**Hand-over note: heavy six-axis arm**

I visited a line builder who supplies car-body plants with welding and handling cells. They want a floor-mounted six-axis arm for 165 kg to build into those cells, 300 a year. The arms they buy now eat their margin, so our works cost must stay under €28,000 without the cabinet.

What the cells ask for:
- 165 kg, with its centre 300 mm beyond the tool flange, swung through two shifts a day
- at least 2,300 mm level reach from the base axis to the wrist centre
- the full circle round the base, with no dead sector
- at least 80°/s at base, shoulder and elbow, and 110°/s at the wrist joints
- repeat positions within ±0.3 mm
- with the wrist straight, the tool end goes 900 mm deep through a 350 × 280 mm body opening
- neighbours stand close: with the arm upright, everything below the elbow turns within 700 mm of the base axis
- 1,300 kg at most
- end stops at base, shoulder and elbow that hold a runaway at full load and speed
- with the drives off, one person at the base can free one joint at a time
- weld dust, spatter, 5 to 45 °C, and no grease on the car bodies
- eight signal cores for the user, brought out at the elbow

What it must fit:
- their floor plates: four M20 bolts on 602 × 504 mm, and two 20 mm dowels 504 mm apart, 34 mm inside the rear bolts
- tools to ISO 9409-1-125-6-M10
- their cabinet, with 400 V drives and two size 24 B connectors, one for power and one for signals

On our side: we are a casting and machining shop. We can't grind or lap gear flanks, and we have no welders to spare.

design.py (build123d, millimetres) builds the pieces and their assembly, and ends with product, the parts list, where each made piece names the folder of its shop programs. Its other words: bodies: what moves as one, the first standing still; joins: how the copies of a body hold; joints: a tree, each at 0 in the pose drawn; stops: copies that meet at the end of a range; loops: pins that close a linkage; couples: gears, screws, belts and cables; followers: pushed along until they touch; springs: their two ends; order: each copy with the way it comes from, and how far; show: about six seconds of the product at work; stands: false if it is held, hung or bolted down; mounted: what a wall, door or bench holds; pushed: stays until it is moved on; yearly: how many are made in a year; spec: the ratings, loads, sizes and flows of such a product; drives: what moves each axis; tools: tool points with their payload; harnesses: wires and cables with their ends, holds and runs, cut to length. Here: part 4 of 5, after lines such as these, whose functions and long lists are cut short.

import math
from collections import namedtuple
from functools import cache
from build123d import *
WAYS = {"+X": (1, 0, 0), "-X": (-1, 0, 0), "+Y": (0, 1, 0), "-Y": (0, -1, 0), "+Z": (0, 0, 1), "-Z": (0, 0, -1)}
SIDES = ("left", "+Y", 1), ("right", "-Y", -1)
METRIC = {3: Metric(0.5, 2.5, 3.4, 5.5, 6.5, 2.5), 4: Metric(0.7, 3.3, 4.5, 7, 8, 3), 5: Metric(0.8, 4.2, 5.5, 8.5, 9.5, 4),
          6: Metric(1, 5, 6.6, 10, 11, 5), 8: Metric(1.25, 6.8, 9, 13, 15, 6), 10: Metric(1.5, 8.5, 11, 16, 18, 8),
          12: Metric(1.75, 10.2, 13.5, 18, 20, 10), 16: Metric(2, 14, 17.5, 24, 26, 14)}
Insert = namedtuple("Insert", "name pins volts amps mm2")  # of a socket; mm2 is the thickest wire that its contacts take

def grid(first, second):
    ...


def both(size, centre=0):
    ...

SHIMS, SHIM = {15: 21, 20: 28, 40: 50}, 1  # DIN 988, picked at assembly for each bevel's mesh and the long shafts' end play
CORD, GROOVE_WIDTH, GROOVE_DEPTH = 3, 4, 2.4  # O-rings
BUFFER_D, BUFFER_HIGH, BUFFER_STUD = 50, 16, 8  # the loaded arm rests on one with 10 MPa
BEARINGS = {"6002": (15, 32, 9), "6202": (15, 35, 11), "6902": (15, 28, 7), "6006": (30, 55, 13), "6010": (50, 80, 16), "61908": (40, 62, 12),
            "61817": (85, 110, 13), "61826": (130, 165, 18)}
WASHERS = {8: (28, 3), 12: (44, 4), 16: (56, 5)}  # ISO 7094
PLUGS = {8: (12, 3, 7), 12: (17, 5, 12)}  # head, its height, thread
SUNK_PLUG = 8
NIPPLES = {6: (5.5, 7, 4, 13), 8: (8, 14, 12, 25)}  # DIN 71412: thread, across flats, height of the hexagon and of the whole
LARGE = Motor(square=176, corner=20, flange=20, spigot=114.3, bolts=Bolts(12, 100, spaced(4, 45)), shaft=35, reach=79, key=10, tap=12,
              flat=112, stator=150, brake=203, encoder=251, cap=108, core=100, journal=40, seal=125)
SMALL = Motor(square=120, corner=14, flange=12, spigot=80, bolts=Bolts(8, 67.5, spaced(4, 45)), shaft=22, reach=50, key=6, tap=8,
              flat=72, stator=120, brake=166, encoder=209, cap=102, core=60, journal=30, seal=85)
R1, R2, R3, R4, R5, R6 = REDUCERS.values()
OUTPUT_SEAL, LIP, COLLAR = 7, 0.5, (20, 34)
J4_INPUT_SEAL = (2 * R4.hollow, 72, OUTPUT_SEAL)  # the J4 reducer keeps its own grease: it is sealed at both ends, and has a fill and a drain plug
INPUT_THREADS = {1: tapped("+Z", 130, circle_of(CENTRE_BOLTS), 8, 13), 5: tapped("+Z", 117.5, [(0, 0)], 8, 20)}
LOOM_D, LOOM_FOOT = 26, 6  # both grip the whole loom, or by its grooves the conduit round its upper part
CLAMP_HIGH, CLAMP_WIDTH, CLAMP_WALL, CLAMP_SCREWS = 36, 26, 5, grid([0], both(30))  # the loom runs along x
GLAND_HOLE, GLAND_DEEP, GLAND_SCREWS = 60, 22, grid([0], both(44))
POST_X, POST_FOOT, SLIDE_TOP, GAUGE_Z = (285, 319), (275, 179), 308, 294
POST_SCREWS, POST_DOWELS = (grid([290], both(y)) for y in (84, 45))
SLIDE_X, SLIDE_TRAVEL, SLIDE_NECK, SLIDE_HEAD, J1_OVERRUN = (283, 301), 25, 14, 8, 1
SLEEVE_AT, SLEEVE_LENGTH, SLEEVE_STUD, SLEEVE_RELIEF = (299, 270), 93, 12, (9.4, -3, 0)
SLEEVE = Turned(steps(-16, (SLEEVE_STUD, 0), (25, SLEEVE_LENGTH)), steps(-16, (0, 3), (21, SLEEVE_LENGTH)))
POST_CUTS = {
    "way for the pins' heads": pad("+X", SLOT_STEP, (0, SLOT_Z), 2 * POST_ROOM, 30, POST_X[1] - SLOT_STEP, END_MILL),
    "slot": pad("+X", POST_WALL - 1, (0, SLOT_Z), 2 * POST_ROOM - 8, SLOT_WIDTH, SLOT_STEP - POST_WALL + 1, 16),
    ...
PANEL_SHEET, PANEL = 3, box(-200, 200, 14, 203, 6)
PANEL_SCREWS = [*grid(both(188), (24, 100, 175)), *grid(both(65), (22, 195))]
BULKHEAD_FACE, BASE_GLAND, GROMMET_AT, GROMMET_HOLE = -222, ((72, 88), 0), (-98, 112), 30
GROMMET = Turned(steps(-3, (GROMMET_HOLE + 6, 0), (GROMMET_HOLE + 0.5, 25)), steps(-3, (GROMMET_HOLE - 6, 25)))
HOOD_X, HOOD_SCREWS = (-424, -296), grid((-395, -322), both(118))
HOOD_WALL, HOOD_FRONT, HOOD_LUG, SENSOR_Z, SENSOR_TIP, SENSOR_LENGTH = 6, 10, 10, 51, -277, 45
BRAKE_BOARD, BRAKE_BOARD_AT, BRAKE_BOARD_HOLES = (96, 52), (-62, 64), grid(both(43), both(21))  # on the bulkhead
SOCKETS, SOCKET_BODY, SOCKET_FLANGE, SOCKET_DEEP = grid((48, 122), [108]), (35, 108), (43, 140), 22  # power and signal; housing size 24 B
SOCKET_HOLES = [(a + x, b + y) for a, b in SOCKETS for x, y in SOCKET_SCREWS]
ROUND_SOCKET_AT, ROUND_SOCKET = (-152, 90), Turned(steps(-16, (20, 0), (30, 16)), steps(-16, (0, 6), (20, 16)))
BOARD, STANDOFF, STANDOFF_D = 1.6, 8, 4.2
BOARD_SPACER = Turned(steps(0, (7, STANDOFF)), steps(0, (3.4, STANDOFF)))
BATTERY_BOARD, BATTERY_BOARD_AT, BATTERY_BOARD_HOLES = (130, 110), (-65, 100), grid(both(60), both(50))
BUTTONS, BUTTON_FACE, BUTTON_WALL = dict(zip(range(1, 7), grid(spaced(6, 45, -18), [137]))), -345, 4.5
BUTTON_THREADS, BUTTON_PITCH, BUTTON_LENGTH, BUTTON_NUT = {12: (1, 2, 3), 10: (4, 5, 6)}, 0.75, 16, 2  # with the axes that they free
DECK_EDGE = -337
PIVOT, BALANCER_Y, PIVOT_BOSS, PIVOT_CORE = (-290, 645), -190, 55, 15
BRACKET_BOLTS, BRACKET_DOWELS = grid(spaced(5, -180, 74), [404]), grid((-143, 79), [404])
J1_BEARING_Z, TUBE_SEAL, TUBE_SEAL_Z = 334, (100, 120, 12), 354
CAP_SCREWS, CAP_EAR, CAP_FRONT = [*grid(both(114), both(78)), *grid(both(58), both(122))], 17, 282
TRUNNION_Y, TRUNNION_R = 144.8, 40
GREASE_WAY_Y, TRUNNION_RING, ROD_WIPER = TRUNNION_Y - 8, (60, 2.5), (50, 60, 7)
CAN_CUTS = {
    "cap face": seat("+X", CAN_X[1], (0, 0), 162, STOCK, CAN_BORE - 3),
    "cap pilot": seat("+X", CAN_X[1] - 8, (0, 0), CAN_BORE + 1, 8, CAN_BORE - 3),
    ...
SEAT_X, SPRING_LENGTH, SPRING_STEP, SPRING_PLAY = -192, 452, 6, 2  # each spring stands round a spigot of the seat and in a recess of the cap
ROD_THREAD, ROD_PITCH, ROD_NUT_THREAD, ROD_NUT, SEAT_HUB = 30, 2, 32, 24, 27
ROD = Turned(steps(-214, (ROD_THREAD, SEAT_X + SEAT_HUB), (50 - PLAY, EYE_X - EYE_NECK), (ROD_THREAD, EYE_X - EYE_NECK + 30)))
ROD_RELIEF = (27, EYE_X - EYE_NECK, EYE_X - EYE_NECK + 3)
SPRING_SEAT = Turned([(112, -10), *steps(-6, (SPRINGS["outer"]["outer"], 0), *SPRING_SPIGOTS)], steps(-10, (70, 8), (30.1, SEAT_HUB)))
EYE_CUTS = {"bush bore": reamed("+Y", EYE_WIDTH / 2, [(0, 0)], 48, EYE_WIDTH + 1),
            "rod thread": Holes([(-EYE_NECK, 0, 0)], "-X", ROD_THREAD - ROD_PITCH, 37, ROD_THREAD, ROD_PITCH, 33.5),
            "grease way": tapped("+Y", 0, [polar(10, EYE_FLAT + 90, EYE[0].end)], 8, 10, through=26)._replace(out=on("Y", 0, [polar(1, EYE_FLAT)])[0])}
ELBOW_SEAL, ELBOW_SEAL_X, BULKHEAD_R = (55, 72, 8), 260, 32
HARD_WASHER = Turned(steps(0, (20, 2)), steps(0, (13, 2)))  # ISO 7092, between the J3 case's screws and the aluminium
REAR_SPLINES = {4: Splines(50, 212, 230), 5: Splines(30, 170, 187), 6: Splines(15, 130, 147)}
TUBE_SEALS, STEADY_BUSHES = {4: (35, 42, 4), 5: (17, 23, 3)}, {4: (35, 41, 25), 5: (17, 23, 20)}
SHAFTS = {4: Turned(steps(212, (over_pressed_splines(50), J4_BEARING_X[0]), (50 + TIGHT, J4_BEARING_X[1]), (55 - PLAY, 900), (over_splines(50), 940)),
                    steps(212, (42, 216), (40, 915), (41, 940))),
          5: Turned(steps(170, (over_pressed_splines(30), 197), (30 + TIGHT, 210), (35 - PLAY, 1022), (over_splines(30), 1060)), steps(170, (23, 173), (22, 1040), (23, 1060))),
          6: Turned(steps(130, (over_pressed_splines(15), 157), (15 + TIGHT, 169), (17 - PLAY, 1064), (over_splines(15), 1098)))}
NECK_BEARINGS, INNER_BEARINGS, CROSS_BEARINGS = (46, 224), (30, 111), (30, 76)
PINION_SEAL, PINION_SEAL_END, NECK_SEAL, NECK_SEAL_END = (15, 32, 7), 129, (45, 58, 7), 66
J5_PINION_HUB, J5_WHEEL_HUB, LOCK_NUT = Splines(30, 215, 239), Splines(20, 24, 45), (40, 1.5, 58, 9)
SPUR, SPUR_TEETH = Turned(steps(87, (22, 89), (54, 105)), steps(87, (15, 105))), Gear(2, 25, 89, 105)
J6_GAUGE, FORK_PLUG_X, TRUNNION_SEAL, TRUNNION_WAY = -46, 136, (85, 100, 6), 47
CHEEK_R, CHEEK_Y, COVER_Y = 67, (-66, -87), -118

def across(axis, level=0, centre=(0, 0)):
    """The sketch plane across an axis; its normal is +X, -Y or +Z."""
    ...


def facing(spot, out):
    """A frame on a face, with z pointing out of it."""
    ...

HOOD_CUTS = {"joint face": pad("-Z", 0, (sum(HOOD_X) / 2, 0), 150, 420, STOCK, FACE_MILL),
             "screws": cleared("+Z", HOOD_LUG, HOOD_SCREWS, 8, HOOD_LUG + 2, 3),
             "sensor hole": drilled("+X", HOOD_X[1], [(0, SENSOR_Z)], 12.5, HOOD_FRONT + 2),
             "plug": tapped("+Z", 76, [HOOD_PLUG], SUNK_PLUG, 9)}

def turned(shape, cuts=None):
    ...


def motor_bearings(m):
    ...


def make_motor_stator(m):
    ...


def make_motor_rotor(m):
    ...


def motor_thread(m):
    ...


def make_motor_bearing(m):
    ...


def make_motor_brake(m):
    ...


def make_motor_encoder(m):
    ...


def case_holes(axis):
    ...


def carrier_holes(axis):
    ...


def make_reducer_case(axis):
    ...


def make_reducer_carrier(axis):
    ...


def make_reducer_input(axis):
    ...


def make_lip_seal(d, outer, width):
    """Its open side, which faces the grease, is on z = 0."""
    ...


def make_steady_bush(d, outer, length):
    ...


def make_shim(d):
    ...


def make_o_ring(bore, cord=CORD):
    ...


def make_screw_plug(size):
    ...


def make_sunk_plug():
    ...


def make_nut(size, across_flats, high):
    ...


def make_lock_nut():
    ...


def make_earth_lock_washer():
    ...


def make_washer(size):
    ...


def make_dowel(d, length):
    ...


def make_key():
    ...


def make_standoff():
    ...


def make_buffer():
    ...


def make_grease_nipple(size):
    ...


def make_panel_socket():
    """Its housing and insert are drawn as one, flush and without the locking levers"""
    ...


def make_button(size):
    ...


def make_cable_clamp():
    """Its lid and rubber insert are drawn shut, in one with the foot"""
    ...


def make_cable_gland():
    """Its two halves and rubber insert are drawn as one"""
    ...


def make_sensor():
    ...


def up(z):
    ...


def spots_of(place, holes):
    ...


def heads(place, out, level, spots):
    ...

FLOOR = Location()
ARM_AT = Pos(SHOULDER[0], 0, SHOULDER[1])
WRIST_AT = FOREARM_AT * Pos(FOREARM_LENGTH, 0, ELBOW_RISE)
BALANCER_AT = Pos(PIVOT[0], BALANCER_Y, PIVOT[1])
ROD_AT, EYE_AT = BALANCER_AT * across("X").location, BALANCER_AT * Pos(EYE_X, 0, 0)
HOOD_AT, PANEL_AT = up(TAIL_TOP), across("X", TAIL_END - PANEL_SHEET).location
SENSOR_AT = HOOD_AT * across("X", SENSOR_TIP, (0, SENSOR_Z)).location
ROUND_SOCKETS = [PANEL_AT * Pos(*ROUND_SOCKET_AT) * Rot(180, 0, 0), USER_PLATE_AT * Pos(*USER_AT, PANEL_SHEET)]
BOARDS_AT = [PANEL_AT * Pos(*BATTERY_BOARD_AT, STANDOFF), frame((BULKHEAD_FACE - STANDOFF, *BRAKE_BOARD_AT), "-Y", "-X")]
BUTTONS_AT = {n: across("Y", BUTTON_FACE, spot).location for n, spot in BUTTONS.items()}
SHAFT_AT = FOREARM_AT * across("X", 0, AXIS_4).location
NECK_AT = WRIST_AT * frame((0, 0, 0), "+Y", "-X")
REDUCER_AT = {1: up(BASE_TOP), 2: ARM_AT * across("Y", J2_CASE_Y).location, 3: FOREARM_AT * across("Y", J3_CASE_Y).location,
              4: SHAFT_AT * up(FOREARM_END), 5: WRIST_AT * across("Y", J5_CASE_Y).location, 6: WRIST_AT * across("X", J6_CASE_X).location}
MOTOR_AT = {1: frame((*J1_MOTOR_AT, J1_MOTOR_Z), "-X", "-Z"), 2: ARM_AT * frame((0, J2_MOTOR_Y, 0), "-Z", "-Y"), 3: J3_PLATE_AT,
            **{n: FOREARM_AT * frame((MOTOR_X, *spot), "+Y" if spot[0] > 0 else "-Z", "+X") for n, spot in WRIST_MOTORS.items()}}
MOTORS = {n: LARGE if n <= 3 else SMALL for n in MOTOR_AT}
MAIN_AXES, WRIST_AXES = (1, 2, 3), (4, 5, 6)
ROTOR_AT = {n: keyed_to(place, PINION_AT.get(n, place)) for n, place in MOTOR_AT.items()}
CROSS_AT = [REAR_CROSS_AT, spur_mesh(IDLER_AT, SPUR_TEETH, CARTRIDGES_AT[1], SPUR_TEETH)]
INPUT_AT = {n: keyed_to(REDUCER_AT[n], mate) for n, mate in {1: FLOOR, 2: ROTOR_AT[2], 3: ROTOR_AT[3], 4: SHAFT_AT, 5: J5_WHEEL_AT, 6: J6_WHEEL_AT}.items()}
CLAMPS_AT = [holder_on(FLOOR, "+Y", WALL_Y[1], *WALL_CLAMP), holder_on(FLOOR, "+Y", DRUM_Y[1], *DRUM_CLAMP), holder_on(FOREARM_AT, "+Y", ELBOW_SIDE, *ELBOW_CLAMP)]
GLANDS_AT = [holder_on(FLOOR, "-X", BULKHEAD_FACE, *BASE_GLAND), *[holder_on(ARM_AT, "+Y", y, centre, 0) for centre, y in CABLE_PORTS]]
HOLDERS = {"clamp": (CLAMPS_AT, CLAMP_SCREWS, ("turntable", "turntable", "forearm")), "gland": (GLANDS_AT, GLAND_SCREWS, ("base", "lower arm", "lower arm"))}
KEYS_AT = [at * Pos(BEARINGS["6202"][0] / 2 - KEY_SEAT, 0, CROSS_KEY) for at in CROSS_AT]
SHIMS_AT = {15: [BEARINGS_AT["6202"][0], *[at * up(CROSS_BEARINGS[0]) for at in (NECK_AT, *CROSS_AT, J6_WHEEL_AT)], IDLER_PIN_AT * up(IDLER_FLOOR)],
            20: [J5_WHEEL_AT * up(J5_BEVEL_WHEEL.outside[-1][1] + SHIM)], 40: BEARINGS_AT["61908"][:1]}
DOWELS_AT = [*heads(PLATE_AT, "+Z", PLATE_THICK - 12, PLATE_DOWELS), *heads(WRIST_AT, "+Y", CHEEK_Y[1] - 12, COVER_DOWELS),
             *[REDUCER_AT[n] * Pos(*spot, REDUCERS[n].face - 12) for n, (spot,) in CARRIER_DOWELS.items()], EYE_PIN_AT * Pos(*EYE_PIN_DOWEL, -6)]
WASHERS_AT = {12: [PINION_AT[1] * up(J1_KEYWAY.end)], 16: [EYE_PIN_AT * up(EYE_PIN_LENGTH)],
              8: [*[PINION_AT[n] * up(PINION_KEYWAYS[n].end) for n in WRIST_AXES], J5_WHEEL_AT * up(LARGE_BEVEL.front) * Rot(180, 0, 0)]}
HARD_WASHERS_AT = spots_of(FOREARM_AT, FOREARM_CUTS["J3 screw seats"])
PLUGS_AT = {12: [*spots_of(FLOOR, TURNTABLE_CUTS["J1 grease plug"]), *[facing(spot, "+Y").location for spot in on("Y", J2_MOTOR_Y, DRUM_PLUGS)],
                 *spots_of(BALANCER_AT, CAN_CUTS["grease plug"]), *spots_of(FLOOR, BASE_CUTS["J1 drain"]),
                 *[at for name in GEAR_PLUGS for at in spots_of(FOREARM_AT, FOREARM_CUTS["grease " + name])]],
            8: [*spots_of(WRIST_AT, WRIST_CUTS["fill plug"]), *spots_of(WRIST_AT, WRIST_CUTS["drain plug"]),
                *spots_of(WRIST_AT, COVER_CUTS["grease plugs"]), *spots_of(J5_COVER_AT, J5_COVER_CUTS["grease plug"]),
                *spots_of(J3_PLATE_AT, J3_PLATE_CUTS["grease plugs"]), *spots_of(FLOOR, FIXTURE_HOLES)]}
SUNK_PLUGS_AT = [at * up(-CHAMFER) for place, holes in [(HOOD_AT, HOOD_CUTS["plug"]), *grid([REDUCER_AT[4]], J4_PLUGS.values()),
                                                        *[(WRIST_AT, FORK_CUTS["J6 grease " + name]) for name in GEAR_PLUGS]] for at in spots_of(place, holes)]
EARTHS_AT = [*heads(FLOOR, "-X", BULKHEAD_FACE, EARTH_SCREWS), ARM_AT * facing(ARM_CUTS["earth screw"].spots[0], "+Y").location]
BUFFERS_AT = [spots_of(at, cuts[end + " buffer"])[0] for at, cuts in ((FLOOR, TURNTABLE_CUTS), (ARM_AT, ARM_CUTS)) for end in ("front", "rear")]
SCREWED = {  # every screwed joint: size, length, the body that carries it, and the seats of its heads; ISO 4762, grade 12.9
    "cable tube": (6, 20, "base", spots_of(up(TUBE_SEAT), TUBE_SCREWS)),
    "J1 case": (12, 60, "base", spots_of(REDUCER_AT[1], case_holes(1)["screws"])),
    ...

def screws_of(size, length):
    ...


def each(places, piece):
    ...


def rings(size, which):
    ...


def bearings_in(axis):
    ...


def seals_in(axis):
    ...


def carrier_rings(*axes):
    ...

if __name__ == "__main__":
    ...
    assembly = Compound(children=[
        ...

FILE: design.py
        *each([MOTOR_AT[n] * up(z) for n in MAIN_AXES for z in motor_bearings(LARGE)], make_motor_bearing(LARGE)),  # Large motor bearing
        *each([MOTOR_AT[n] for n in MAIN_AXES], make_motor_brake(LARGE)),  # Large motor brake
        *each([MOTOR_AT[n] for n in MAIN_AXES], make_motor_encoder(LARGE)),  # Large motor encoder
        *each([MOTOR_AT[n] for n in WRIST_AXES], make_motor_stator(SMALL)),  # Wrist motor stator
        *each([ROTOR_AT[n] for n in WRIST_AXES], make_motor_rotor(SMALL)),  # Wrist motor rotor
        *each([MOTOR_AT[n] * up(z) for n in WRIST_AXES for z in motor_bearings(SMALL)], make_motor_bearing(SMALL)),  # Wrist motor bearing
        *each([MOTOR_AT[n] for n in WRIST_AXES], make_motor_brake(SMALL)),  # Wrist motor brake
        *each([MOTOR_AT[n] for n in WRIST_AXES], make_motor_encoder(SMALL)),  # Wrist motor encoder
        REDUCER_AT[1] * make_reducer_case(1),  # J1 reducer case-1
        REDUCER_AT[1] * make_reducer_carrier(1),  # J1 reducer carrier-1
        INPUT_AT[1] * make_reducer_input(1),  # J1 reducer input-1
        *bearings_in(1),  # J1 main bearing
        *seals_in(1),  # J1 output seal
        REDUCER_AT[2] * make_reducer_case(2),  # J2 reducer case-1
        REDUCER_AT[2] * make_reducer_carrier(2),  # J2 reducer carrier-1
        INPUT_AT[2] * make_reducer_input(2),  # J2 reducer input-1
        *bearings_in(2),  # J2 main bearing
        *seals_in(2),  # J2 output seal
        REDUCER_AT[3] * make_reducer_case(3),  # J3 reducer case-1
        REDUCER_AT[3] * make_reducer_carrier(3),  # J3 reducer carrier-1
        INPUT_AT[3] * make_reducer_input(3),  # J3 reducer input-1
        *bearings_in(3),  # J3 main bearing
        *seals_in(3),  # J3 output seal
        REDUCER_AT[4] * make_reducer_case(4),  # J4 reducer case-1
        REDUCER_AT[4] * make_reducer_carrier(4),  # J4 reducer carrier-1
        INPUT_AT[4] * make_reducer_input(4),  # J4 reducer input-1
        *bearings_in(4),  # J4 main bearing
        *seals_in(4),  # J4 output seal
        *each([REDUCER_AT[4] * at for at in (up(R4.face - OUTPUT_SEAL - 2), up(7 - R4.back + OUTPUT_SEAL) * Rot(180, 0, 0))], make_lip_seal(*J4_INPUT_SEAL)),  # J4 input seal
        REDUCER_AT[5] * make_reducer_case(5),  # J5 reducer case-1
        REDUCER_AT[5] * make_reducer_carrier(5),  # J5 reducer carrier-1
        INPUT_AT[5] * make_reducer_input(5),  # J5 reducer input-1
        *bearings_in(5),  # J5 main bearing
        *seals_in(5),  # J5 output seal
        REDUCER_AT[6] * make_reducer_case(6),  # J6 reducer case-1
        REDUCER_AT[6] * make_reducer_carrier(6),  # J6 reducer carrier-1
        INPUT_AT[6] * make_reducer_input(6),  # J6 reducer input-1
        *bearings_in(6),  # J6 main bearing
        *seals_in(6),  # J6 output seal
        *rings("61826", "inner"),  # Bearing 61826 inner
        *rings("61826", "outer"),  # Bearing 61826 outer
        *rings("6010", "inner"),  # Bearing 6010 inner
        *rings("6010", "outer"),  # Bearing 6010 outer
        *rings("6006", "inner"),  # Bearing 6006 inner
        *rings("6006", "outer"),  # Bearing 6006 outer
        *rings("61908", "inner"),  # Bearing 61908 inner
        *rings("61908", "outer"),  # Bearing 61908 outer
        *rings("61817", "inner"),  # Bearing 61817 inner
        *rings("61817", "outer"),  # Bearing 61817 outer
        *rings("6002", "inner"),  # Bearing 6002 inner
        *rings("6002", "outer"),  # Bearing 6002 outer
        *rings("6202", "inner"),  # Bearing 6202 inner
        *rings("6202", "outer"),  # Bearing 6202 outer
        *rings("6902", "inner"),  # Bearing 6902 inner
        *rings("6902", "outer"),  # Bearing 6902 outer
        up(TUBE_SEAL_Z) * make_lip_seal(*TUBE_SEAL),  # Tube seal-1
        SHAFT_AT * up(ELBOW_SEAL_X) * make_lip_seal(*ELBOW_SEAL),  # J4 shaft seal-1
        SHAFT_AT * up(REAR_SPLINES[4].start) * make_lip_seal(*TUBE_SEALS[4]),  # J5 shaft seal-1
        SHAFT_AT * up(REAR_SPLINES[5].start) * make_lip_seal(*TUBE_SEALS[5]),  # J6 shaft seal-1
        WRIST_AT * facing((0, CHEEK_Y[0] - TRUNNION_SEAL[2], 0), "+Y").location * make_lip_seal(*TRUNNION_SEAL),  # Trunnion seal-1
        NECK_AT * up(PINION_SEAL_END - PINION_SEAL[2]) * make_lip_seal(*PINION_SEAL),  # Pinion seal-1
        NECK_AT * up(NECK_SEAL_END - NECK_SEAL[2]) * make_lip_seal(*NECK_SEAL),  # Neck seal-1
        ROD_AT * up(CAP_FRONT) * Rot(180, 0, 0) * make_lip_seal(*ROD_WIPER),  # Rod wiper-1
        SHAFT_AT * up(SHAFTS[4].inside[-2][1]) * make_steady_bush(*STEADY_BUSHES[4]),  # J5 shaft bush-1
        SHAFT_AT * up(SHAFTS[5].inside[-2][1]) * make_steady_bush(*STEADY_BUSHES[5]),  # J6 shaft bush-1
        *carrier_rings(1),  # J1 O-ring
        *carrier_rings(2),  # J2 O-ring
        *carrier_rings(3),  # J3 O-ring
        *carrier_rings(4, 5),  # Wrist O-ring
        *carrier_rings(6),  # J6 O-ring
        *each([MOTOR_AT[n] * up(-GROOVE_DEPTH / 2) for n in MAIN_AXES], make_o_ring(LARGE.seal)),  # Large motor O-ring
        *each([MOTOR_AT[n] * up(-GROOVE_DEPTH / 2) for n in WRIST_AXES], make_o_ring(SMALL.seal)),  # Wrist motor O-ring
        *each([BALANCER_AT * across("Y", y).location for y in both((TRUNNION_Y + BALANCER_Y - DECK_EDGE) / 2)], make_o_ring(*TRUNNION_RING)),  # Pivot O-ring
        *each(KEYS_AT, make_key()),  # Key
        NECK_AT * up(NECK_BEARINGS[1] + BEARINGS["61908"][2]) * make_lock_nut(),  # Lock nut-1
        *each([at * up(SPUR_TEETH.end) for at in CROSS_AT], make_nut(12, 18, 6)),  # Gear nut
        ROD_AT * up(SEAT_X + SPRING_SEAT.inside[1][1] - ROD_NUT) * make_nut(ROD_THREAD, 46, ROD_NUT),  # Rod nut-1
        *each([*EARTHS_AT, *heads(PANEL_AT, "-Z", 0, PANEL_SCREWS)], make_earth_lock_washer()),  # Earth lock washer
        *each(heads(PANEL_AT, "+Z", PANEL_SHEET, SOCKET_HOLES), make_nut(4, 7, 3.2)),  # Nut M4
        *each(SHIMS_AT[15], make_shim(15)),  # Shim 15
        *each(SHIMS_AT[20], make_shim(20)),  # Shim 20
        *each(SHIMS_AT[40], make_shim(40)),  # Shim 40
        facing((BULKHEAD_FACE, *GROMMET_AT), "+X").location * turned(GROMMET),  # Grommet-1
        *each(CLAMPS_AT, make_cable_clamp()),  # Cable clamp
        *each(GLANDS_AT, make_cable_gland()),  # Cable gland
        *each([BUTTONS_AT[n] for n in MAIN_AXES], make_button(12)),  # Button M12
        *each([BUTTONS_AT[n] for n in WRIST_AXES], make_button(10)),  # Button M10
        *each([BUTTONS_AT[n] * up(-BUTTON_WALL - BUTTON_NUT) for n in MAIN_AXES], make_nut(12, 14, BUTTON_NUT)),  # Button nut M12
        *each([BUTTONS_AT[n] * up(-BUTTON_WALL - BUTTON_NUT) for n in WRIST_AXES], make_nut(10, 13, BUTTON_NUT)),  # Button nut M10
        *each(WASHERS_AT[8], make_washer(8)),  # Washer M8
        *each(WASHERS_AT[12], make_washer(12)),  # Washer M12
        *each(WASHERS_AT[16], make_washer(16)),  # Washer M16
        *each(HARD_WASHERS_AT, turned(HARD_WASHER)),  # Hard washer
        *each([*heads(FLOOR, "+Y", DECK_EDGE - 20, BRACKET_DOWELS), *heads(FLOOR, "-Z", POST_FOOT[1], POST_DOWELS)], make_dowel(16, 40)),  # Dowel 16
        *each(DOWELS_AT, make_dowel(8, 24)),  # Dowel 8

        *each(PLUGS_AT[8], make_screw_plug(8)),  # Grease plug M8
        *each(PLUGS_AT[12], make_screw_plug(12)),  # Grease plug M12
        *each(SUNK_PLUGS_AT, make_sunk_plug()),  # Sunk plug
        *each(spots_of(EYE_AT, EYE_CUTS["grease way"]), make_grease_nipple(8)),  # Grease nipple
        *each(spots_of(BALANCER_AT, CAN_CUTS["grease ways"]), make_grease_nipple(6)),  # Trunnion nipple
        *each(BUFFERS_AT, make_buffer()),  # Stop buffer
        PANEL_AT * Pos(*SOCKETS[0]) * make_panel_socket(),  # Panel socket-1
        PANEL_AT * Pos(*SOCKETS[1]) * make_panel_socket(),  # Signal socket-1
        *each(ROUND_SOCKETS, turned(ROUND_SOCKET)),  # User socket
        *each([at * up(-PANEL_SHEET - 4) for at in ROUND_SOCKETS], make_nut(20, 24, 4)),  # Socket nut
        SENSOR_AT * make_sensor(),  # Home sensor-1
        *each([*spots_of(HOOD_AT, HOOD_CUTS["sensor hole"]), *heads(HOOD_AT, "-X", HOOD_X[1] - HOOD_FRONT, [(0, SENSOR_Z)])], make_nut(12, 17, 4)),  # Sensor nut
        *each(heads(BOARDS_AT[0], "+Z", -STANDOFF, BATTERY_BOARD_HOLES), make_standoff()),  # Standoff
        *each(heads(BOARDS_AT[1], "+Z", -STANDOFF, BRAKE_BOARD_HOLES), turned(BOARD_SPACER)),  # Board spacer
        *screws_of(3, 6),  # Screw M3x6
        *screws_of(3, 16),  # Screw M3x16
        *screws_of(4, 10),  # Screw M4x10
        *screws_of(5, 12),  # Screw M5x12
        *screws_of(5, 30),  # Screw M5x30
        *screws_of(6, 12),  # Screw M6x12
        *screws_of(6, 16),  # Screw M6x16
        *screws_of(6, 20),  # Screw M6x20
        *screws_of(6, 30),  # Screw M6x30
        *screws_of(6, 35),  # Screw M6x35
        *screws_of(8, 20),  # Screw M8x20
        *screws_of(8, 25),  # Screw M8x25
        *screws_of(8, 35),  # Screw M8x35
        *screws_of(8, 40),  # Screw M8x40
        *screws_of(8, 45),  # Screw M8x45
        *screws_of(8, 70),  # Screw M8x70
        *screws_of(10, 35),  # Screw M10x35
        *screws_of(10, 40),  # Screw M10x40
        *screws_of(10, 65),  # Screw M10x65
        *screws_of(12, 35),  # Screw M12x35
        *screws_of(12, 40),  # Screw M12x40
        *screws_of(12, 50),  # Screw M12x50
        *screws_of(12, 60),  # Screw M12x60
        *screws_of(12, 80),  # Screw M12x80
        *screws_of(12, 110),  # Screw M12x110
        *screws_of(16, 30),  # Screw M16x30
        *screws_of(16, 55),  # Screw M16x55
        *screws_of(16, 90),  # Screw M16x90
        *screws_of(16, 120),  # Screw M16x120
        *screws_of(16, 140),  # Screw M16x140
    ])


# ---------------------------------------------------------------- pins
MOTOR_AMPS = {n: 16 if n in MAIN_AXES else 5.5 for n in MOTORS}
BRAKE_AMPS = {n: 0.9 if n in MAIN_AXES else 0.6 for n in MOTORS}
SENSOR_PINS = ["+24V_IO", "HOME", "GND"]
DATA_PINS = [[*[f"DATA{n}{pole}" for n in axes for pole in "+-"], "SCREEN"] for axes in (MAIN_AXES, WRIST_AXES)]
SUPPLY_PINS = ["+5V", "GND", "+5V", "GND", *SENSOR_PINS[:2]]
LINK_PINS = [*SUPPLY_PINS, *DATA_PINS[0], *DATA_PINS[1]]
BRAKE_PINS = ["+24V", "0V", "RUN_MAIN", "RUN_WRIST", *[f"BRAKE{n}" for n in MOTORS]]
BUTTON_PINS = [*["RELEASE"] * len(MOTORS), *BRAKE_PINS[4:]]
# The six places of the power socket's frame: one each for the motors of J1 to J3, two for the wrist motors, and one for the 24 V of the brakes.
POWER_MODULES = {"ABC": Insert("Han CC Protected", 4, 830, 40, 6), "DE": Insert("Han E", 6, 500, 16, 4), "F": Insert("Han DD", 12, 250, 10, 2.5)}
POWER_PINS = [f"power.{place}{k + 1}" for places, module in POWER_MODULES.items() for place, k in grid(places, range(module.pins))]
MOTOR_CONTACTS, RETURN_CONTACTS, SUPPLY_CONTACTS = POWER_PINS[:24], POWER_PINS[24:30], POWER_PINS[30:]
SIGNAL_INSERT = Insert("Han 64 D", 64, 250, 10, 2.5)


def encoder_pins(axis):
    return ["+5V", "GND", f"DATA{axis}+", f"DATA{axis}-", "VBAT", "GND", "SCREEN"]


# ---------------------------------------------------------------- the product
BLUE, BLACK, MOTOR_BLACK = "#1d49e2 paint", "#1d1f25 paint", "#23252b paint"
IRON, GEAR_STEEL, SHAFT_STEEL, STEEL, SHEET = "ductile iron", "case-hardening steel 16MnCr5", "alloy steel 42CrMo4", "steel C45", "steel DC01"
ALLOY, CAST_ALLOY, BRONZE = "aluminium 6061-T6", "aluminium A356", "phosphor bronze"
MILD_STEEL, ACETAL = "mild steel S235", "acetal (POM)"
MADE = [(IRON, BLUE, ["Turntable", "Balancer bracket", "Lower arm"]),
        (CAST_ALLOY, BLUE, ["Forearm"]),
        (IRON, BLACK, ["Base", "Balancer housing", "Balancer cap", "Wrist body"]),
        (CAST_ALLOY, BLACK, ["Wrist fork", "Sensor hood", "Brake box"]),
        (ALLOY, BLACK, ["J3 motor plate", "Wrist motor plate", "Side cover", "J5 cover", "Balancer lid"]),
        (GEAR_STEEL, "steel", ["J1 centre gear", "J1 pinion", "J4 pinion", "J5 pinion", "J6 pinion", "J4 gear", "J5 gear", "J6 gear", "Side gear", "Idler gear",
                               "J5 bevel pinion", "J5 bevel wheel", "J6 bevel pinion", "J6 bevel wheel", "Cross pinion"]),
        (SHAFT_STEEL, "steel", ["J4 shaft", "J5 shaft", "J6 shaft", "Shaft coupling", "Thrust pin"]),
        (SHAFT_STEEL, "chrome", ["Balancer rod"]),
        (SHAFT_STEEL, BLUE, ["Pivot pin", "J1 striker"]),
        (SHAFT_STEEL, "blackened steel", ["Eye pin", "Idler pin", "Tool flange", "Stop slide", "Slide pin"]),
        (STEEL, "blackened steel", ["Stop post", "Sensor dog", "Rod eye", "Cable tube", "Cross cartridge"]),
        (STEEL, "steel", ["Spring seat", "Neck cartridge", "Neck spacer", "Bearing spacer"]),
        (MILD_STEEL, "blackened steel", ["Crush sleeve"]),
        (ACETAL, "black plastic", ["Tube liner"]),
        (BRONZE, "bronze", ["Pivot bush", "Guide bush"]),
        ("spring steel", "blackened steel", ["Outer spring", "Middle spring", "Inner spring"]),
        (SHEET, BLACK, ["Connector panel", "Cable pan", "Hand cover"]),
        (SHEET, BLUE, ["User plate"]),
        ("FR4", "green", ["Battery board", "Brake board"])]
RATIOS = {1: 35.61, 2: 192.75, 3: 185, 4: 39, 5: 40, 6: 59}
REDUCER_NAMES = {1: "hollow cycloidal reducer 3136 N m 35.61:1, RV-320C class", 2: "cycloidal reducer 4900 N m 192.75:1, RV-500N class, through-bolted, flange 370",
                 3: "cycloidal reducer 3724 N m 185:1, RV-380N class, through-bolted",
                 4: "sealed hollow cycloidal reducer 1000 N m 39:1", 5: "cycloidal reducer 1000 N m 40:1", 6: "cycloidal reducer 500 N m 59:1"}
REDUCER_GRAMS = {1: 79500, 2: 57200, 3: 44000, 4: 17500, 5: 17000, 6: 10000}
CASE_SHARE, CARRIER_SHARE = 0.28, 0.62  # of that mass; the carrier holds the cranks and discs
MOTOR_NAMES = {"Large": "AC servo motor 400 V 5.5 kW 35 N m, 1500 rpm rated and 3000 at most, with sealed shaft, 24 V brake and absolute encoder",
               "Wrist": "AC servo motor 400 V 2.5 kW 11.9 N m, 2000 rpm rated and 3000 at most, with sealed shaft, 24 V brake and absolute encoder"}
MOTOR_GRAMS = {"Large": dict(stator=16000, rotor=7000, bearing=300, brake=5500, encoder=900), "Wrist": dict(stator=5800, rotor=2200, bearing=150, brake=1900, encoder=500)}


def thread(male, d, pitch, start, end):
    return {"male": male, "d": d, "pitch": pitch, "from": [0, 0, start], "to": [0, 0, end]}


def threads_in(*tables):
    return [{"male": False, "d": holes.tap, "pitch": holes.pitch, "from": list(spot), "to": list(Vector(spot) - Vector(WAYS.get(holes.out, holes.out)) * holes.thread)}
            for holes in tables if holes and holes.tap for spot in holes.spots]


def insert_name(insert):
    return "{} ({} crimp pins, {} V {} A, to {} mm2)".format(*insert)


def copies(piece, *numbers):
    return [f"{piece}-{k}" for k in numbers or (1,)]


def screws(joint):
    """The copies of a screwed joint."""
    size, length, _, seats = SCREWED[joint]
    earlier = list(SCREWED.values())[:list(SCREWED).index(joint)]
    first = 1 + sum(len(other[3]) for other in earlier if other[:2] == (size, length))
    return copies(f"Screw M{size}x{length}", *range(first, first + len(seats)))


def motor(axis, part):
    return f"{'Large' if axis <= 3 else 'Wrist'} motor {part}-{(axis - 1) % 3 + 1}"


def motor_housing(axis):
    bearing, k = motor(axis, "bearing").split("-")
    return [*(motor(axis, part) for part in ("stator", "brake", "encoder")), *copies(bearing, 2 * int(k) - 1, 2 * int(k))]


def reducer_housing(axis):
    return [f"J{axis} reducer case-1", *copies(f"J{axis} main bearing", 1, 2), f"J{axis} output seal-1", *["J4 output seal-2"] * (axis == 4)]


def reducer(axis):
    return [*reducer_housing(axis), f"J{axis} reducer carrier-1", f"J{axis} reducer input-1", *copies("J4 input seal", 1, 2) * (axis == 4)]


def bearing(size, k=1):
    return [f"Bearing {size} inner-{k}", f"Bearing {size} outer-{k}"]


PIECES = {name: {"folder": name.lower().replace(" ", "_"), "material": material, "finish": finish} for material, finish, names in MADE for name in names}
PIECES["Balancer rod"]["threads"] = [thread(True, ROD_THREAD, ROD_PITCH, *ends) for ends in ((ROD.outside[0][1], ROD.outside[0][1] + ROD_NUT_THREAD), (ROD.outside[-1][1], ROD_RELIEF[2]))]
PIECES["Crush sleeve"]["threads"] = [thread(True, SLEEVE_STUD, METRIC[SLEEVE_STUD].pitch, SLEEVE.outside[0][1], SLEEVE_RELIEF[1])]
PIECES["Stop post"]["threads"] = threads_in(*(POST_CUTS[f"sleeve thread {side}"] for side, _, _ in SIDES))
PIECES["Rod eye"]["threads"] = threads_in(EYE_CUTS["rod thread"])
for n, name in REDUCER_NAMES.items():
    for part_name in ("reducer case", "reducer carrier", "reducer input", "main bearing", "output seal"):
        PIECES[f"J{n} {part_name}"] = {"bought": name, "material": "steel", "finish": "steel"}
    PIECES[f"J{n} reducer case"].update(finish=BLACK, grams=round(CASE_SHARE * REDUCER_GRAMS[n], -1), threads=threads_in(*case_holes(n).values()))
    PIECES[f"J{n} reducer carrier"].update(finish="blackened steel", grams=round(CARRIER_SHARE * REDUCER_GRAMS[n], -1), threads=threads_in(carrier_holes(n)))
    PIECES[f"J{n} reducer input"].update(threads=threads_in(INPUT_THREADS.get(n)))
    PIECES[f"J{n} output seal"].update(material="rubber NBR", finish="black rubber")
PIECES["J4 input seal"] = PIECES["J4 output seal"]
for (kind, name), m in zip(MOTOR_NAMES.items(), (LARGE, SMALL)):
    for part_name, grams in MOTOR_GRAMS[kind].items():
        PIECES[f"{kind} motor {part_name}"] = {"bought": name, "material": "steel", "finish": "steel" if part_name in ("rotor", "bearing") else MOTOR_BLACK, "grams": grams}
    PIECES[f"{kind} motor rotor"]["threads"] = threads_in(motor_thread(m))
PIECES |= {f"Bearing {size} {ring}": {"bought": f"ball bearing {size}-2RS C3 {d}x{outer}x{width}", "material": "steel", "finish": "steel"}
           for size, (d, outer, width) in BEARINGS.items() for ring in ("inner", "outer")}
PIECES |= {f"Screw M{size}x{length}": {"bought": f"ISO4762 M{size}x{length}", "finish": "blackened steel"} for size, length, _, _ in SCREWED.values()}
PIECES |= {f"{name} O-ring": {"bought": f"ORING {bore}x{CORD}"} for name, bore in
           {"J1": R1.seal, "J2": R2.seal, "J3": R3.seal, "Wrist": R4.seal, "J6": R6.seal, "Large motor": LARGE.seal, "Wrist motor": SMALL.seal}.items()}
PIECES |= {f"Washer M{size}": {"bought": f"large washer ISO 7094 size {size}", "material": "steel", "finish": "blackened steel"} for size in WASHERS}
PIECES |= {f"Grease plug M{size}": {"bought": f"screw plug with collar M{size}", "material": "steel", "finish": "blackened steel",
                                    "threads": [thread(True, size, METRIC[size].pitch, 0, -length)]} for size, (_, _, length) in PLUGS.items()}
PIECES |= {f"{name} seal": {"bought": "radial lip seal {}x{}x{}".format(*size), "material": "rubber NBR", "finish": "black rubber"} for name, size in
           {"Tube": TUBE_SEAL, "J4 shaft": ELBOW_SEAL, "J5 shaft": TUBE_SEALS[4], "J6 shaft": TUBE_SEALS[5], "Trunnion": TRUNNION_SEAL, "Pinion": PINION_SEAL, "Neck": NECK_SEAL}.items()}
PIECES |= {f"J{n + 1} shaft bush": {"bought": "oil-filled sintered bronze bush {}x{}x{}".format(*size), "material": "sintered bronze", "finish": "bronze"} for n, size in STEADY_BUSHES.items()}
PIECES |= {f"Shim {d}": {"bought": f"shim ring DIN 988 {d}x{outer}x{SHIM}", "material": "steel", "finish": "steel"} for d, outer in SHIMS.items()}
for size in BUTTON_THREADS:
    PIECES[f"Button M{size}"] = {"bought": f"sealed flush push button IP67 M{size}x{BUTTON_PITCH}, normally open, 36 V 2 A, with potted leads", "material": "aluminium",
                                 "finish": "black plastic", "grams": 8, "threads": [thread(True, size, BUTTON_PITCH, 0, -BUTTON_LENGTH)]}
    PIECES[f"Button nut M{size}"] = {"bought": f"panel nut M{size}x{BUTTON_PITCH}", "material": "brass", "finish": "nickel", "threads": [thread(False, size, BUTTON_PITCH, 0, BUTTON_NUT)]}
PIECES |= {
    "Cable clamp": {"bought": f"hinged conduit and cable clamp {LOOM_D} with rubber insert", "material": "PA6", "finish": "black plastic"},
    "Cable gland": {"bought": f"split flange gland {LOOM_D} for conduit and cables, with rubber insert", "material": "PA6", "finish": "black plastic"},
    "Board spacer": {"bought": f"spacer sleeve 3.4x7x{STANDOFF}", "material": "PA6", "finish": "white plastic"},
    "Sunk plug": {"bought": f"ISO4026 M{SUNK_PLUG}x{SUNK_PLUG}", "finish": "blackened steel"},
    "Earth lock washer": {"bought": "toothed lock washer DIN 6797 A 6.4", "material": "steel", "finish": "zinc steel"},
    "Grommet": {"bought": f"rubber cable grommet with collar for a {GROMMET_HOLE} hole", "material": "rubber", "finish": "black rubber"},
    "Nut M4": {"bought": "ISO4032 M4"},
    "Key": {"bought": "parallel key DIN 6885 A 5x5x16", "material": "steel", "finish": "steel"},
    "Lock nut": {"bought": "shaft nut KM8 M40x1.5", "material": "steel", "finish": "steel", "threads": [thread(False, *LOCK_NUT[:2], 0, LOCK_NUT[3])]},
    "Gear nut": {"bought": "ISO4035 M12x1"},
    "Rod nut": {"bought": "hexagon nut DIN 934 M30x2", "material": "steel", "finish": "zinc steel", "threads": [thread(False, ROD_THREAD, ROD_PITCH, 0, ROD_NUT)]},
    "Dowel 16": {"bought": "ISO2338 16x40"},
    "Dowel 8": {"bought": "ISO2338 8x24"},
    "Standoff": {"bought": f"STANDOFF M3x{STANDOFF}"},
    **{name: {"bought": f"grease nipple DIN 71412 M{size}", "material": "steel", "finish": "blackened steel", "threads": [thread(True, size, METRIC[size].pitch, 0, -NIPPLES[size][0])]}
       for name, size in (("Grease nipple", 8), ("Trunnion nipple", 6))},
    "Pivot O-ring": {"bought": "ORING {}x{}".format(*TRUNNION_RING)},
    "Rod wiper": {"bought": "press-in rod wiper seal {}x{}x{}".format(*ROD_WIPER), "material": "rubber NBR", "finish": "black rubber"},
    "Hard washer": {"bought": "washer ISO 7092 size 12, 300 HV", "material": "steel", "finish": "blackened steel"},
    "Stop buffer": {"bought": f"polyurethane buffer {BUFFER_D}x{BUFFER_HIGH}, 92 Shore A, with steel stud M8", "material": "TPU", "finish": "black rubber", "grams": 70, "threads": [thread(True, BUFFER_STUD, 1.25, 0, -11)]},
    "Panel socket": {"bought": "heavy-duty bulkhead socket Harting Han 24 B, Han-Modular hinged frame with leading PE and the modules "
                               + ", ".join(f"{len(places)} x {insert_name(module)}" for places, module in POWER_MODULES.items()),
                     "material": "aluminium", "finish": "black plastic", "grams": 400},
    "Signal socket": {"bought": f"heavy-duty bulkhead socket Harting Han 24 B, insert {insert_name(SIGNAL_INSERT)}", "material": "aluminium", "finish": "black plastic", "grams": 300},
    "User socket": {"bought": "bulkhead socket M20x1.5, 8 contacts", "material": "brass", "finish": "black plastic", "grams": 45, "threads": [thread(True, 20, 1.5, 0, -16)]},
    "Socket nut": {"bought": "gland lock nut M20x1.5", "material": "brass", "finish": "nickel", "threads": [thread(False, 20, 1.5, 0, 4)]},
    "Home sensor": {"bought": "inductive sensor M12x1 24 V PNP with lead, range 4 mm", "material": "brass", "finish": "black plastic", "grams": 30,
                    "threads": [thread(True, 12, 1, 0, -SENSOR_LENGTH)]},
    "Sensor nut": {"bought": "sensor lock nut M12x1", "material": "brass", "finish": "blackened steel", "threads": [thread(False, 12, 1, 0, 4)]}}

# Each bearing is pressed by one ring only. The other slides home, and is bonded with retaining compound where its housing turns.
OUTER_SLIDES, OUTER_BONDED, INNER_SLIDES = ("press", None), ("press", "glue"), (None, "press")
BEARING_SEATS = [  # size, copy, fits, shaft and housing
    ("61826", 1, OUTER_SLIDES, "J1 centre gear-1", "Turntable-1"), ("6010", 1, OUTER_SLIDES, "J4 shaft-1", "Forearm-1"),
    ("6006", 1, OUTER_BONDED, "J5 shaft-1", "J4 gear-1"), ("6202", 1, OUTER_BONDED, "J6 shaft-1", "J5 gear-1"), ("6902", 3, INNER_SLIDES, "Thrust pin-1", "J6 gear-1"),
    *[("61908", k, OUTER_SLIDES, "J5 bevel pinion-1", "Neck cartridge-1") for k in (1, 2)], ("61817", 1, INNER_SLIDES, "Cross cartridge-1", "Wrist fork-1"),
    ("6202", 6, OUTER_BONDED, "J6 bevel pinion-1", "J5 bevel pinion-1"), ("6002", 1, OUTER_SLIDES, "J6 bevel pinion-1", "J5 bevel pinion-1"),
    *[("6202", k, OUTER_SLIDES, f"Cross pinion-{k // 2}", f"Cross cartridge-{k // 2}") for k in (2, 3, 4, 5)],
    *[("6902", k, INNER_SLIDES, "Idler pin-1", "Idler gear-1") for k in (1, 2)]]
RING_SEATS = [ring for size, k, fits, *hosts in BEARING_SEATS for ring in zip(bearing(size, k), hosts, fits)]
PRESSED = [  # each piece, and what it is pressed into or onto
    *[(f"Key-{k}", f"Cross pinion-{k}") for k in (1, 2)], *[(f"J{n + 1} shaft {part}-1", f"J{n} shaft-1") for n, part in grid((4, 5), ("seal", "bush"))],
    ("J4 shaft seal-1", "Forearm-1"), ("Trunnion seal-1", "Wrist fork-1"), ("Pinion seal-1", "J5 bevel pinion-1"), ("Neck seal-1", "Neck cartridge-1"),
    *[(f"J{n} gear-1", f"J{n} shaft-1") for n in WRIST_AXES], *[(f"Side gear-{k}", f"Cross pinion-{k}") for k in (1, 2)],
    ("Shaft coupling-1", "J6 bevel pinion-1"), ("Idler pin-1", "Side cover-1"), ("Thrust pin-1", "Wrist motor plate-1"),
    *[(f"Slide pin-{k}", "Stop slide-1") for k in (1, 2)], ("Tube liner-1", "Cable tube-1"), ("Rod wiper-1", "Balancer cap-1"),
    ("Grommet-1", "Base-1"), ("Tube seal-1", "Turntable-1"), ("Pivot pin-1", "Turntable-1"), ("Pivot pin-2", "Balancer bracket-1"),
    *[(f"Pivot bush-{k}", "Balancer housing-1" if k < 3 else "Rod eye-1") for k in (1, 2, 3, 4)], ("Guide bush-1", "Balancer cap-1"),
    *[(f"Dowel 16-{k}", "Turntable-1" if k < 3 else "Base-1") for k in (1, 2, 3, 4)], *[(f"Dowel 8-{k}", "Forearm-1" if k < 3 else "Wrist fork-1") for k in (1, 2, 3, 4)],
    ("Dowel 8-5", "J4 reducer carrier-1"), ("Dowel 8-6", "J6 reducer carrier-1"), ("Dowel 8-7", "Lower arm-1"),
    *[(f"Standoff-{k}", "Connector panel-1") for k in (1, 2, 3, 4)]]
# The wrist is a differential: J4 also turns the J5 and J6 motors, and J5 the J6 shaft and motor. Such a turn is the sum of hinges in series,
# with a ring on the same axis as the body between each two. In truth there is one hinge, and each ring stays with its motor or shaft
RINGS = {"J5 rotor by J4": "Wrist motor bearing-3", "J6 rotor by J4": "Wrist motor bearing-5", "J6 rotor by J5": "Wrist motor bearing-6", "J6 shaft by J5": "Bearing spacer-1"}
HARD_WASHERS = copies("Hard washer", *range(1, len(HARD_WASHERS_AT) + 1))
BODIES = {
    "base": ["Base-1", "Connector panel-1", "Stop post-1", *reducer_housing(1)],
    "stop slide": ["Stop slide-1"],
    "turntable": ["Turntable-1", "J1 striker-1", "Balancer bracket-1", "J1 reducer carrier-1", "J1 O-ring-1", *motor_housing(1), *motor_housing(2), *reducer_housing(2), *copies("Sensor dog", 1, 2),
                  *copies("Large motor O-ring", 1, 2), *copies("Cable clamp", 1, 2), *copies("Stop buffer", 1, 2), *copies("Grease plug M12", 1, 2, 3)],
    "J1 input": ["J1 reducer input-1", "J1 centre gear-1"],
    "J1 rotor": [motor(1, "rotor"), "J1 pinion-1", "Washer M12-1"],
    "J2 rotor": [motor(2, "rotor"), "J2 reducer input-1"],
    "balancer": ["Balancer housing-1", "Balancer cap-1", "Balancer lid-1", "Grease plug M12-4", "Outer spring-1", "Middle spring-1", "Inner spring-1",
                 *copies("Trunnion nipple", 1, 2), *copies("Pivot O-ring", 1, 2)],
    "rod": ["Balancer rod-1", "Spring seat-1", "Rod nut-1", "Rod eye-1", "Grease nipple-1"],
    "lower arm": ["Lower arm-1", "J2 reducer carrier-1", "J3 reducer carrier-1", "J2 O-ring-1", "J3 O-ring-1", "Washer M16-1", "Earth lock washer-3",
                  "Eye pin-1", *copies("Cable gland", 2, 3), *copies("Stop buffer", 3, 4)],
    "forearm": ["Forearm-1", "J3 motor plate-1", "Wrist motor plate-1", "Thrust pin-1", "User plate-1", "User socket-2", "Socket nut-2", "Cable clamp-3",
                *copies("Grease plug M12", 6, 7), *copies("Sunk plug", 2, 3), *copies("Grease plug M8", 6, 7), *HARD_WASHERS,
                *reducer_housing(3), *reducer_housing(4), *[copy for n in (3, *WRIST_AXES) for copy in (*motor_housing(n), motor(n, "O-ring")) if copy not in RINGS.values()]],
    "J3 rotor": [motor(3, "rotor"), "J3 reducer input-1"],
    **{f"J{n} rotor": [motor(n, "rotor"), f"J{n} pinion-1", f"Washer M8-{n - 3}"] for n in WRIST_AXES},
    "J4 shaft": ["J4 shaft-1", "J4 gear-1", "J4 reducer input-1"],
    "wrist": ["Wrist body-1", "J4 reducer carrier-1", "J5 reducer carrier-1", "Neck cartridge-1", "Cross cartridge-1", *copies("Wrist O-ring", 1, 2),
              *copies("Grease plug M8", 1, 2), *copies("J4 input seal", 1, 2)],
    "J5 shaft": ["J5 shaft-1", "J5 gear-1", "J5 bevel pinion-1", "Shim 40-1", "Neck spacer-1", "Lock nut-1"],
    "J6 shaft": ["J6 shaft-1", "J6 gear-1", *copies("Shim 15", 1, 2), "J6 bevel pinion-1", "Bearing spacer-2"],
    **{body: [ring] for body, ring in RINGS.items()},
    "J5 input": ["J5 reducer input-1", "J5 bevel wheel-1", "Shim 20-1", "Washer M8-4"],
    "rear cross shaft": ["Cross pinion-1", "Side gear-1", "Gear nut-1", "Shim 15-3", "Bearing spacer-3"],
    "fork": ["Wrist fork-1", "J5 cover-1", "Side cover-1", "Idler pin-1", "Shim 15-6", "Cross cartridge-2", *reducer_housing(5), *reducer_housing(6),
             *copies("Grease plug M8", 3, 4, 5), *copies("Sunk plug", 4, 5)],
    "idler": ["Idler gear-1"],
    "front cross shaft": ["Cross pinion-2", "Side gear-2", "Gear nut-2", "Shim 15-4", "Bearing spacer-4"],
    "J6 input": ["J6 reducer input-1", "J6 bevel wheel-1", "Shim 15-5"],
    "flange": ["Tool flange-1", "J6 reducer carrier-1", "J6 O-ring-1"]}
for body, members in BODIES.items():
    members += [piece for piece, host, *_ in (*RING_SEATS, *PRESSED) if host in members and piece not in members]
    members += [copy for joint in SCREWED if SCREWED[joint][2] == body for copy in screws(joint)]


def put(what, way=None, travel=0):
    """A step of assembly; way is an axis, or the place whose z it comes along."""
    step = {"put": [what] if isinstance(what, str) else what}
    if way is not None:
        step |= {"from": WAYS[way] if isinstance(way, str) else [round(v, 5) for v in way.z_axis.direction], "travel": travel}
    return step


def screw_in(joint, reach=2):
    _, length, _, seats = SCREWED[joint]
    return put(screws(joint), seats[0], length + reach)


def group(name, way, travel, *its_steps, **more):
    return [{"group": name, "steps": list(its_steps)}, put("@" + name, way, travel) | more]


def fit_motor(axis, back, front, washer=None):
    pinion = [put(f"J{axis} pinion-1", front, 90), put(washer, front, 30), screw_in(f"J{axis} pinion")] if washer else []
    return [*group(f"J{axis} motor", back, 320, put([*motor_housing(axis), motor(axis, "rotor")]), put(motor(axis, "O-ring"), front, 90), *pinion), screw_in(f"J{axis} motor")]


def fit_cross_drive(k, joint):
    return [*group(f"cross drive {k}", "-Y", 90, put(f"Cross pinion-{k}"), put(f"Shim 15-{k + 2}", "-Y", 90), put(bearing("6202", 2 * k), "-Y", 90),
                   put(f"Bearing spacer-{k + 2}", "-Y", 90), put(f"Cross cartridge-{k}", "-Y", 90), put(bearing("6202", 2 * k + 1), "-Y", 40),
                   put(f"Key-{k}", KEYS_AT[k - 1] * Rot(0, 90, 0), 10), put(f"Side gear-{k}", "-Y", 30), put(f"Gear nut-{k}", "-Y", 12)), screw_in(joint)]


def fit_holder(kind, k, travel=30):
    return [put(f"Cable {kind}-{k}", HOLDERS[kind][0][k - 1], travel), screw_in(f"cable {kind} {k}")]


def fit_sunk_plugs(*numbers):
    return [put(f"Sunk plug-{k}", SUNK_PLUGS_AT[k - 1], 12) for k in numbers]


def fit_plugs(size, *numbers):
    return [put(f"Grease plug M{size}-{k}", PLUGS_AT[size][k - 1], 20) for k in numbers]


def fit_buffers(*numbers):
    return [put(f"Stop buffer-{k}", BUFFERS_AT[k - 1], 14) for k in numbers]


ORDER = [
    put("Base-1"), put("Grommet-1", "-X", 240), *fit_plugs(8, *range(8, 14)), *fit_plugs(12, 5), put("Cable pan-1", "-Z", 20), screw_in("cable pan"),
    put(copies("Dowel 16", 3, 4), "+Z", 30), *group("stop post", "+Z", 40, put("Stop post-1"), put("Stop slide-1", "-X", 50), put(copies("Slide pin", 1, 2), "+X", 40)),
    screw_in("stop post"), {"put": ["Crush sleeve-2"], "path": [[0, -18, 0], [0, 0, 60]]},
    {"put": ["Crush sleeve-1"], "path": [[0, 18, 0], [0, 0, 60]], "aside": {copy: [0, SLIDE_TRAVEL, 0] for copy in BODIES["stop slide"]}},
    put("Cable tube-1", "+Z", 50), screw_in("cable tube"), put("Tube liner-1", "+Z", 260),
    put(copies("Board spacer", 1, 2, 3, 4), "-X", 230), put("Brake board-1", "-X", 230), screw_in("brake board"),
    *group("sensor hood", "+Z", 50, put("Sensor hood-1"), put("Home sensor-1", "+X", 40), put("Sensor nut-1", "+X", 25),
           {"put": ["Sensor nut-2"], "path": [[-25, 0, 0], [0, 0, -70]]}, *fit_sunk_plugs(1)), screw_in("sensor hood"),
    put(reducer(1), "+Z", 240), screw_in("J1 case"), put("J1 O-ring-1", "+Z", 100), put("J1 centre gear-1", "+Z", 90), screw_in("centre gear"), put(bearing("61826"), "+Z", 60),
    *group("turntable", "+Z", 180, put("Turntable-1"), put("Tube seal-1", "-Z", 90), put("J1 striker-1", "-X", 50), screw_in("J1 striker"),
           put(copies("Sensor dog", 1, 2), "-Z", 20), screw_in("dogs"), *fit_buffers(1, 2), *fit_holder("clamp", 1), put("Pivot pin-1", "+Y", 80)),  # pressed in on the bench
    screw_in("J1 carrier"), *fit_plugs(12, 1, 2, 3),
    *group("balancer", "-Y", 340, put("Balancer housing-1"), put("Pivot bush-1", "+Y", 30), put("Pivot bush-2", "-Y", 30),  # closed in a press
           *group("rod", "+X", 500, put("Balancer rod-1"), put("Spring seat-1", "-X", 70), put("Rod nut-1", "-X", 30)),
           put("Inner spring-1", "+X", 500), put("Middle spring-1", "+X", 500), put("Outer spring-1", "+X", 500),
           *group("balancer cap", "+X", 130, put("Balancer cap-1"), put("Guide bush-1", "-X", 90), put("Rod wiper-1", "+X", 12)), screw_in("balancer cap"),
           *group("rod eye", "+X", 40, put("Rod eye-1"), put("Pivot bush-3", "+Y", 30), put("Pivot bush-4", "-Y", 30),
                  put("Grease nipple-1", spots_of(EYE_AT, EYE_CUTS["grease way"])[0], 12)), *fit_plugs(12, 4),
           put(copies("Trunnion nipple", 1, 2), "+Z", 10), put("Pivot O-ring-1", "-Y", 10), put("Pivot O-ring-2", "+Y", 10)),
    put(copies("Dowel 16", 1, 2), "-Y", 30), *group("balancer bracket", "-Y", 60, put("Balancer bracket-1"), put("Pivot pin-2", "-Y", 80)), screw_in("balancer bracket"),
    *group("lower arm", "-Y", 400, put("Lower arm-1"), put("Dowel 8-7", "-Y", 25), *fit_buffers(3, 4),
           *group("J2 reducer", "+Y", 90, put(reducer(2)), put("J2 O-ring-1", "-Y", 10)), screw_in("J2 carrier"),
           *group("J3 reducer", "+Y", 90, put(reducer(3)), put("J3 O-ring-1", "-Y", 10)), screw_in("J3 carrier"),
           turn={"at": list(ARM_AT.position), "axis": WAYS["+Y"], "angle": 45}),  # goes into the drum leaning forward, and is swung up until its lug takes the rod's eye
    screw_in("J2 case"), *fit_motor(2, "+Y", "-Y"),
    put("Eye pin-1", "-Y", 170),  # pushed in by hand: a jack in the lid's place holds the rod out against its springs
    put("Washer M16-1", "+Y", 10), screw_in("eye pin", 400), *fit_motor(1, "+Z", "-Z", "Washer M12-1"), *fit_holder("clamp", 2),
    put("Balancer lid-1", "-X", 20), screw_in("balancer lid"),
    *group("forearm", "+Y", 220, put("Forearm-1"), put("J4 shaft seal-1", "-X", 160),
           *group("J4 shaft", "-X", 1150, put("J4 shaft-1"), put("J5 shaft bush-1", "+X", 30), put("J5 shaft seal-1", "-X", 10),
                  put(bearing("6010"), "-X", 50), put("J4 gear-1", "-X", 35)),
           *group("J5 shaft", "-X", 1250, put("J5 shaft-1"), put("J6 shaft bush-1", "+X", 25), put("J6 shaft seal-1", "-X", 10),
                  put(bearing("6006"), "-X", 50), put("J5 gear-1", "-X", 35)),
           *group("J6 shaft", "-X", 1300, put("J6 shaft-1"), put(bearing("6202"), "-X", 45), put("Shim 15-1", "-X", 35), put("J6 gear-1", "-X", 40), put(bearing("6902", 3), "-X", 20)),
           put(copies("Dowel 8", 1, 2), "-X", 20),
           *group("wrist motor plate", "-X", 300, put("Wrist motor plate-1"), put("Thrust pin-1", "+X", 20)),
           screw_in("wrist motor plate"), *fit_plugs(12, 6, 7),
           *group("user plate", "+X", 30, put("User plate-1"), put("User socket-2", "+X", 20), put("Socket nut-2", "-X", 20)), screw_in("user plate"),
           put(reducer(4), "+X", 220), screw_in("J4 case"), *fit_sunk_plugs(2, 3), put("Wrist O-ring-1", "+X", 100), put("Dowel 8-5", "+X", 20)),
    put(HARD_WASHERS, "+Y", 10), screw_in("J3 case"), put("J3 motor plate-1", "+Y", 300), screw_in("J3 motor plate"), *fit_plugs(8, 6, 7), *fit_motor(3, "+Y", "-Y"),
    *[step for n in WRIST_AXES[::-1] for step in fit_motor(n, "-X", "+X", f"Washer M8-{n - 3}")], *fit_holder("clamp", 3),
    *group("wrist body", "+X", 120, put("Wrist body-1"),  # goes on bare, while the J5 and J6 motors are inched to bring the splines in line
           *group("neck drive", "-X", 260, put("J5 bevel pinion-1"), put("Pinion seal-1", "+X", 110),
                  *group("inner pinion", "+X", 190, put("J6 bevel pinion-1"), put("Shim 15-2", "-X", 150), put(bearing("6202", 6), "-X", 150), put("Bearing spacer-1", "-X", 150),
                         put("Bearing spacer-2", "-X", 120), put(bearing("6002"), "-X", 80)),
                  put("Shaft coupling-1", "-X", 110), put("Shim 40-1", "-X", 220), put(bearing("61908", 1), "-X", 220),
                  *group("neck cartridge", "-X", 220, put("Neck cartridge-1"), put("Neck seal-1", "+X", 25)),
                  put("Neck spacer-1", "-X", 200), put(bearing("61908", 2), "-X", 40), put("Lock nut-1", "-X", 20)),
           screw_in("neck cartridge")),
    screw_in("J4 carrier", 340),
    *group("wrist fork", "+X", 250, put("Wrist fork-1"), put("Trunnion seal-1", "-Y", 30), put(copies("Dowel 8", 3, 4), "-Y", 20)),
    *fit_cross_drive(1, "trunnion"), put(bearing("61817"), "-Y", 50),

    *group("J5 reducer", "+Y", 140, put(reducer(5)), put("Wrist O-ring-2", "-Y", 50), put("Shim 20-1", "-Y", 40), put("J5 bevel wheel-1", "-Y", 40),
           put("Washer M8-4", "-Y", 10), screw_in("J5 bevel wheel")),
    screw_in("J5 carrier", 140), put("J5 cover-1", "+Y", 20), screw_in("J5 case"), *fit_cross_drive(2, "front cartridge"),
    *group("J6 reducer", "+X", 60, put(reducer(6)), *group("J6 bevel wheel", "-X", 50, put("J6 bevel wheel-1"), put("Shim 15-5", "+X", 50)),
           screw_in("J6 bevel wheel", 20), put("Dowel 8-6", "+X", 20)),
    screw_in("J6 case"),
    *group("side cover", "-Y", 40, put("Side cover-1"), put("Shim 15-6", "+Y", 30),
           *group("idler", "+Y", 40, put("Idler gear-1"), put(bearing("6902", 1), "-Y", 20), put(bearing("6902", 2), "-Y", 20)), put("Idler pin-1", "+Y", 40)),
    screw_in("side cover"), put("J6 O-ring-1", "+X", 20), put("Tool flange-1", "+X", 20), screw_in("tool flange"), *fit_plugs(8, 1, 2, 3, 4, 5), *fit_sunk_plugs(4, 5),
    # The loom is drawn in with its plugs through the open holes; then the glands' halves close round it, and the earth lugs are screwed down.
    *fit_holder("gland", 1, 240), *fit_holder("gland", 2), *fit_holder("gland", 3), put("Earth lock washer-3", "+Y", 10), screw_in("lower arm earth"),
    *group("brake box", "-Y", 80, put("Brake box-1"),
           *[put(copies(f"{part} M{size}", 1, 2, 3), way, travel) for size in BUTTON_THREADS for part, way, travel in (("Button", "-Y", 20), ("Button nut", "+Y", 70))]),
    screw_in("brake box"), put(copies("Earth lock washer", 1, 2), "-X", 230), screw_in("base earth"),
    *group("panel", "-X", 60, put("Connector panel-1"), put(copies("Standoff", 1, 2, 3, 4), "-X", 12), put(["Panel socket-1", "Signal socket-1"], "-X", 30), screw_in("sockets"),
           put(copies("Nut M4", *range(1, 9)), "+X", 25), put("User socket-1", "-X", 20), put("Socket nut-1", "+X", 20), put("Battery board-1", "+X", 20), screw_in("battery board")),
    put(copies("Earth lock washer", *range(4, 14)), "-X", 10), screw_in("panel"), put("Hand cover-1", "+Y", 20), screw_in("hand cover")]


# ---------------------------------------------------------------- wiring
# The drives, the fuses, the brake outputs and the two-channel stop circuit are in the cabinet: a stop takes the torque off, and drops both brake outputs and the release supply.
#   400 V three-phase from six drives, 16 A for J1 to J3 and 5.5 A for J4 to J6: power socket (modules A to C of 40 A, D and E of 16 A), loose fine-stranded PTFE cores in braid, conduit or sleeve, an M23 plug on each motor
#   24 V brake outputs RUN_MAIN (2.7 A) and RUN_WRIST (1.8 A): power socket (module F), brake board, two cores to each M23 plug
#   24 V release supply, live only while the cabinet's key switch is turned (0.9 A a button, fused at 5 A): power socket (module F), brake board, the six buttons
#   5 V 0.6 A and a data pair for each encoder, 3.6 V from the board's cell: signal socket, battery board, an M17 plug on each motor
#   24 V 20 mA for the J1 home sensor, and its input: signal socket, battery board, the sensor's lead
#   protective earth: from the leading PE terminal of the power socket's frame to the base, and from a second screw there to the lower arm; each motor's earth core runs from its drive's contact to contact 2 and the shell of its plug
#   encoder screens: the M17 plug's shell, pin 7 of the header, the battery board's top plane, which its screws earth, and on to the signal socket
#   the user's eight cores: from the socket in the base to the one on the elbow
# J1's 180 degrees each way are taken up by the 0.51 m between the liner's foot and the wall clamp: 350 degrees a metre, which leads up to 5 across bear.
MOTOR_PINS = {"U": "black", "PE": "green-yellow", "W": "grey", "V": "brown"}  # contacts 1 to 4 of the M23 servo power plug; A and B, here 5 and 6, take the brake
COLOURS = ["red", "black", "blue", "violet", "orange", "brown", "white", "grey"]
PLUG_EXITS = {1: ("-Y", "-Y"), 2: ("-X", "-X"), 3: ("+Y", "+Y"), 4: ("+X", "+X"), 5: ("+X", None), 6: ("+X", "+X")}  # of the angled power and encoder plugs
MOTOR_WIRES = {n: 4 if n in MAIN_AXES else 1 for n in MOTORS}  # mm2


def point(place):
    return [round(v, 2) for v in place.position]


def way(axis):
    return [round(v, 4) for v in axis.direction]


def clamp(k):
    return {"by": f"Cable clamp-{k}", "at": point(CLAMPS_AT[k - 1] * up(CLAMP_HIGH)), "along": way(CLAMPS_AT[k - 1].x_axis)}


def gland(k):
    return {"by": f"Cable gland-{k}", "after": f"Cable gland-{k}", "at": point(GLANDS_AT[k - 1] * up((LOOM_FOOT - GLAND_DEEP) / 2)), "along": way(GLANDS_AT[k - 1].z_axis)}
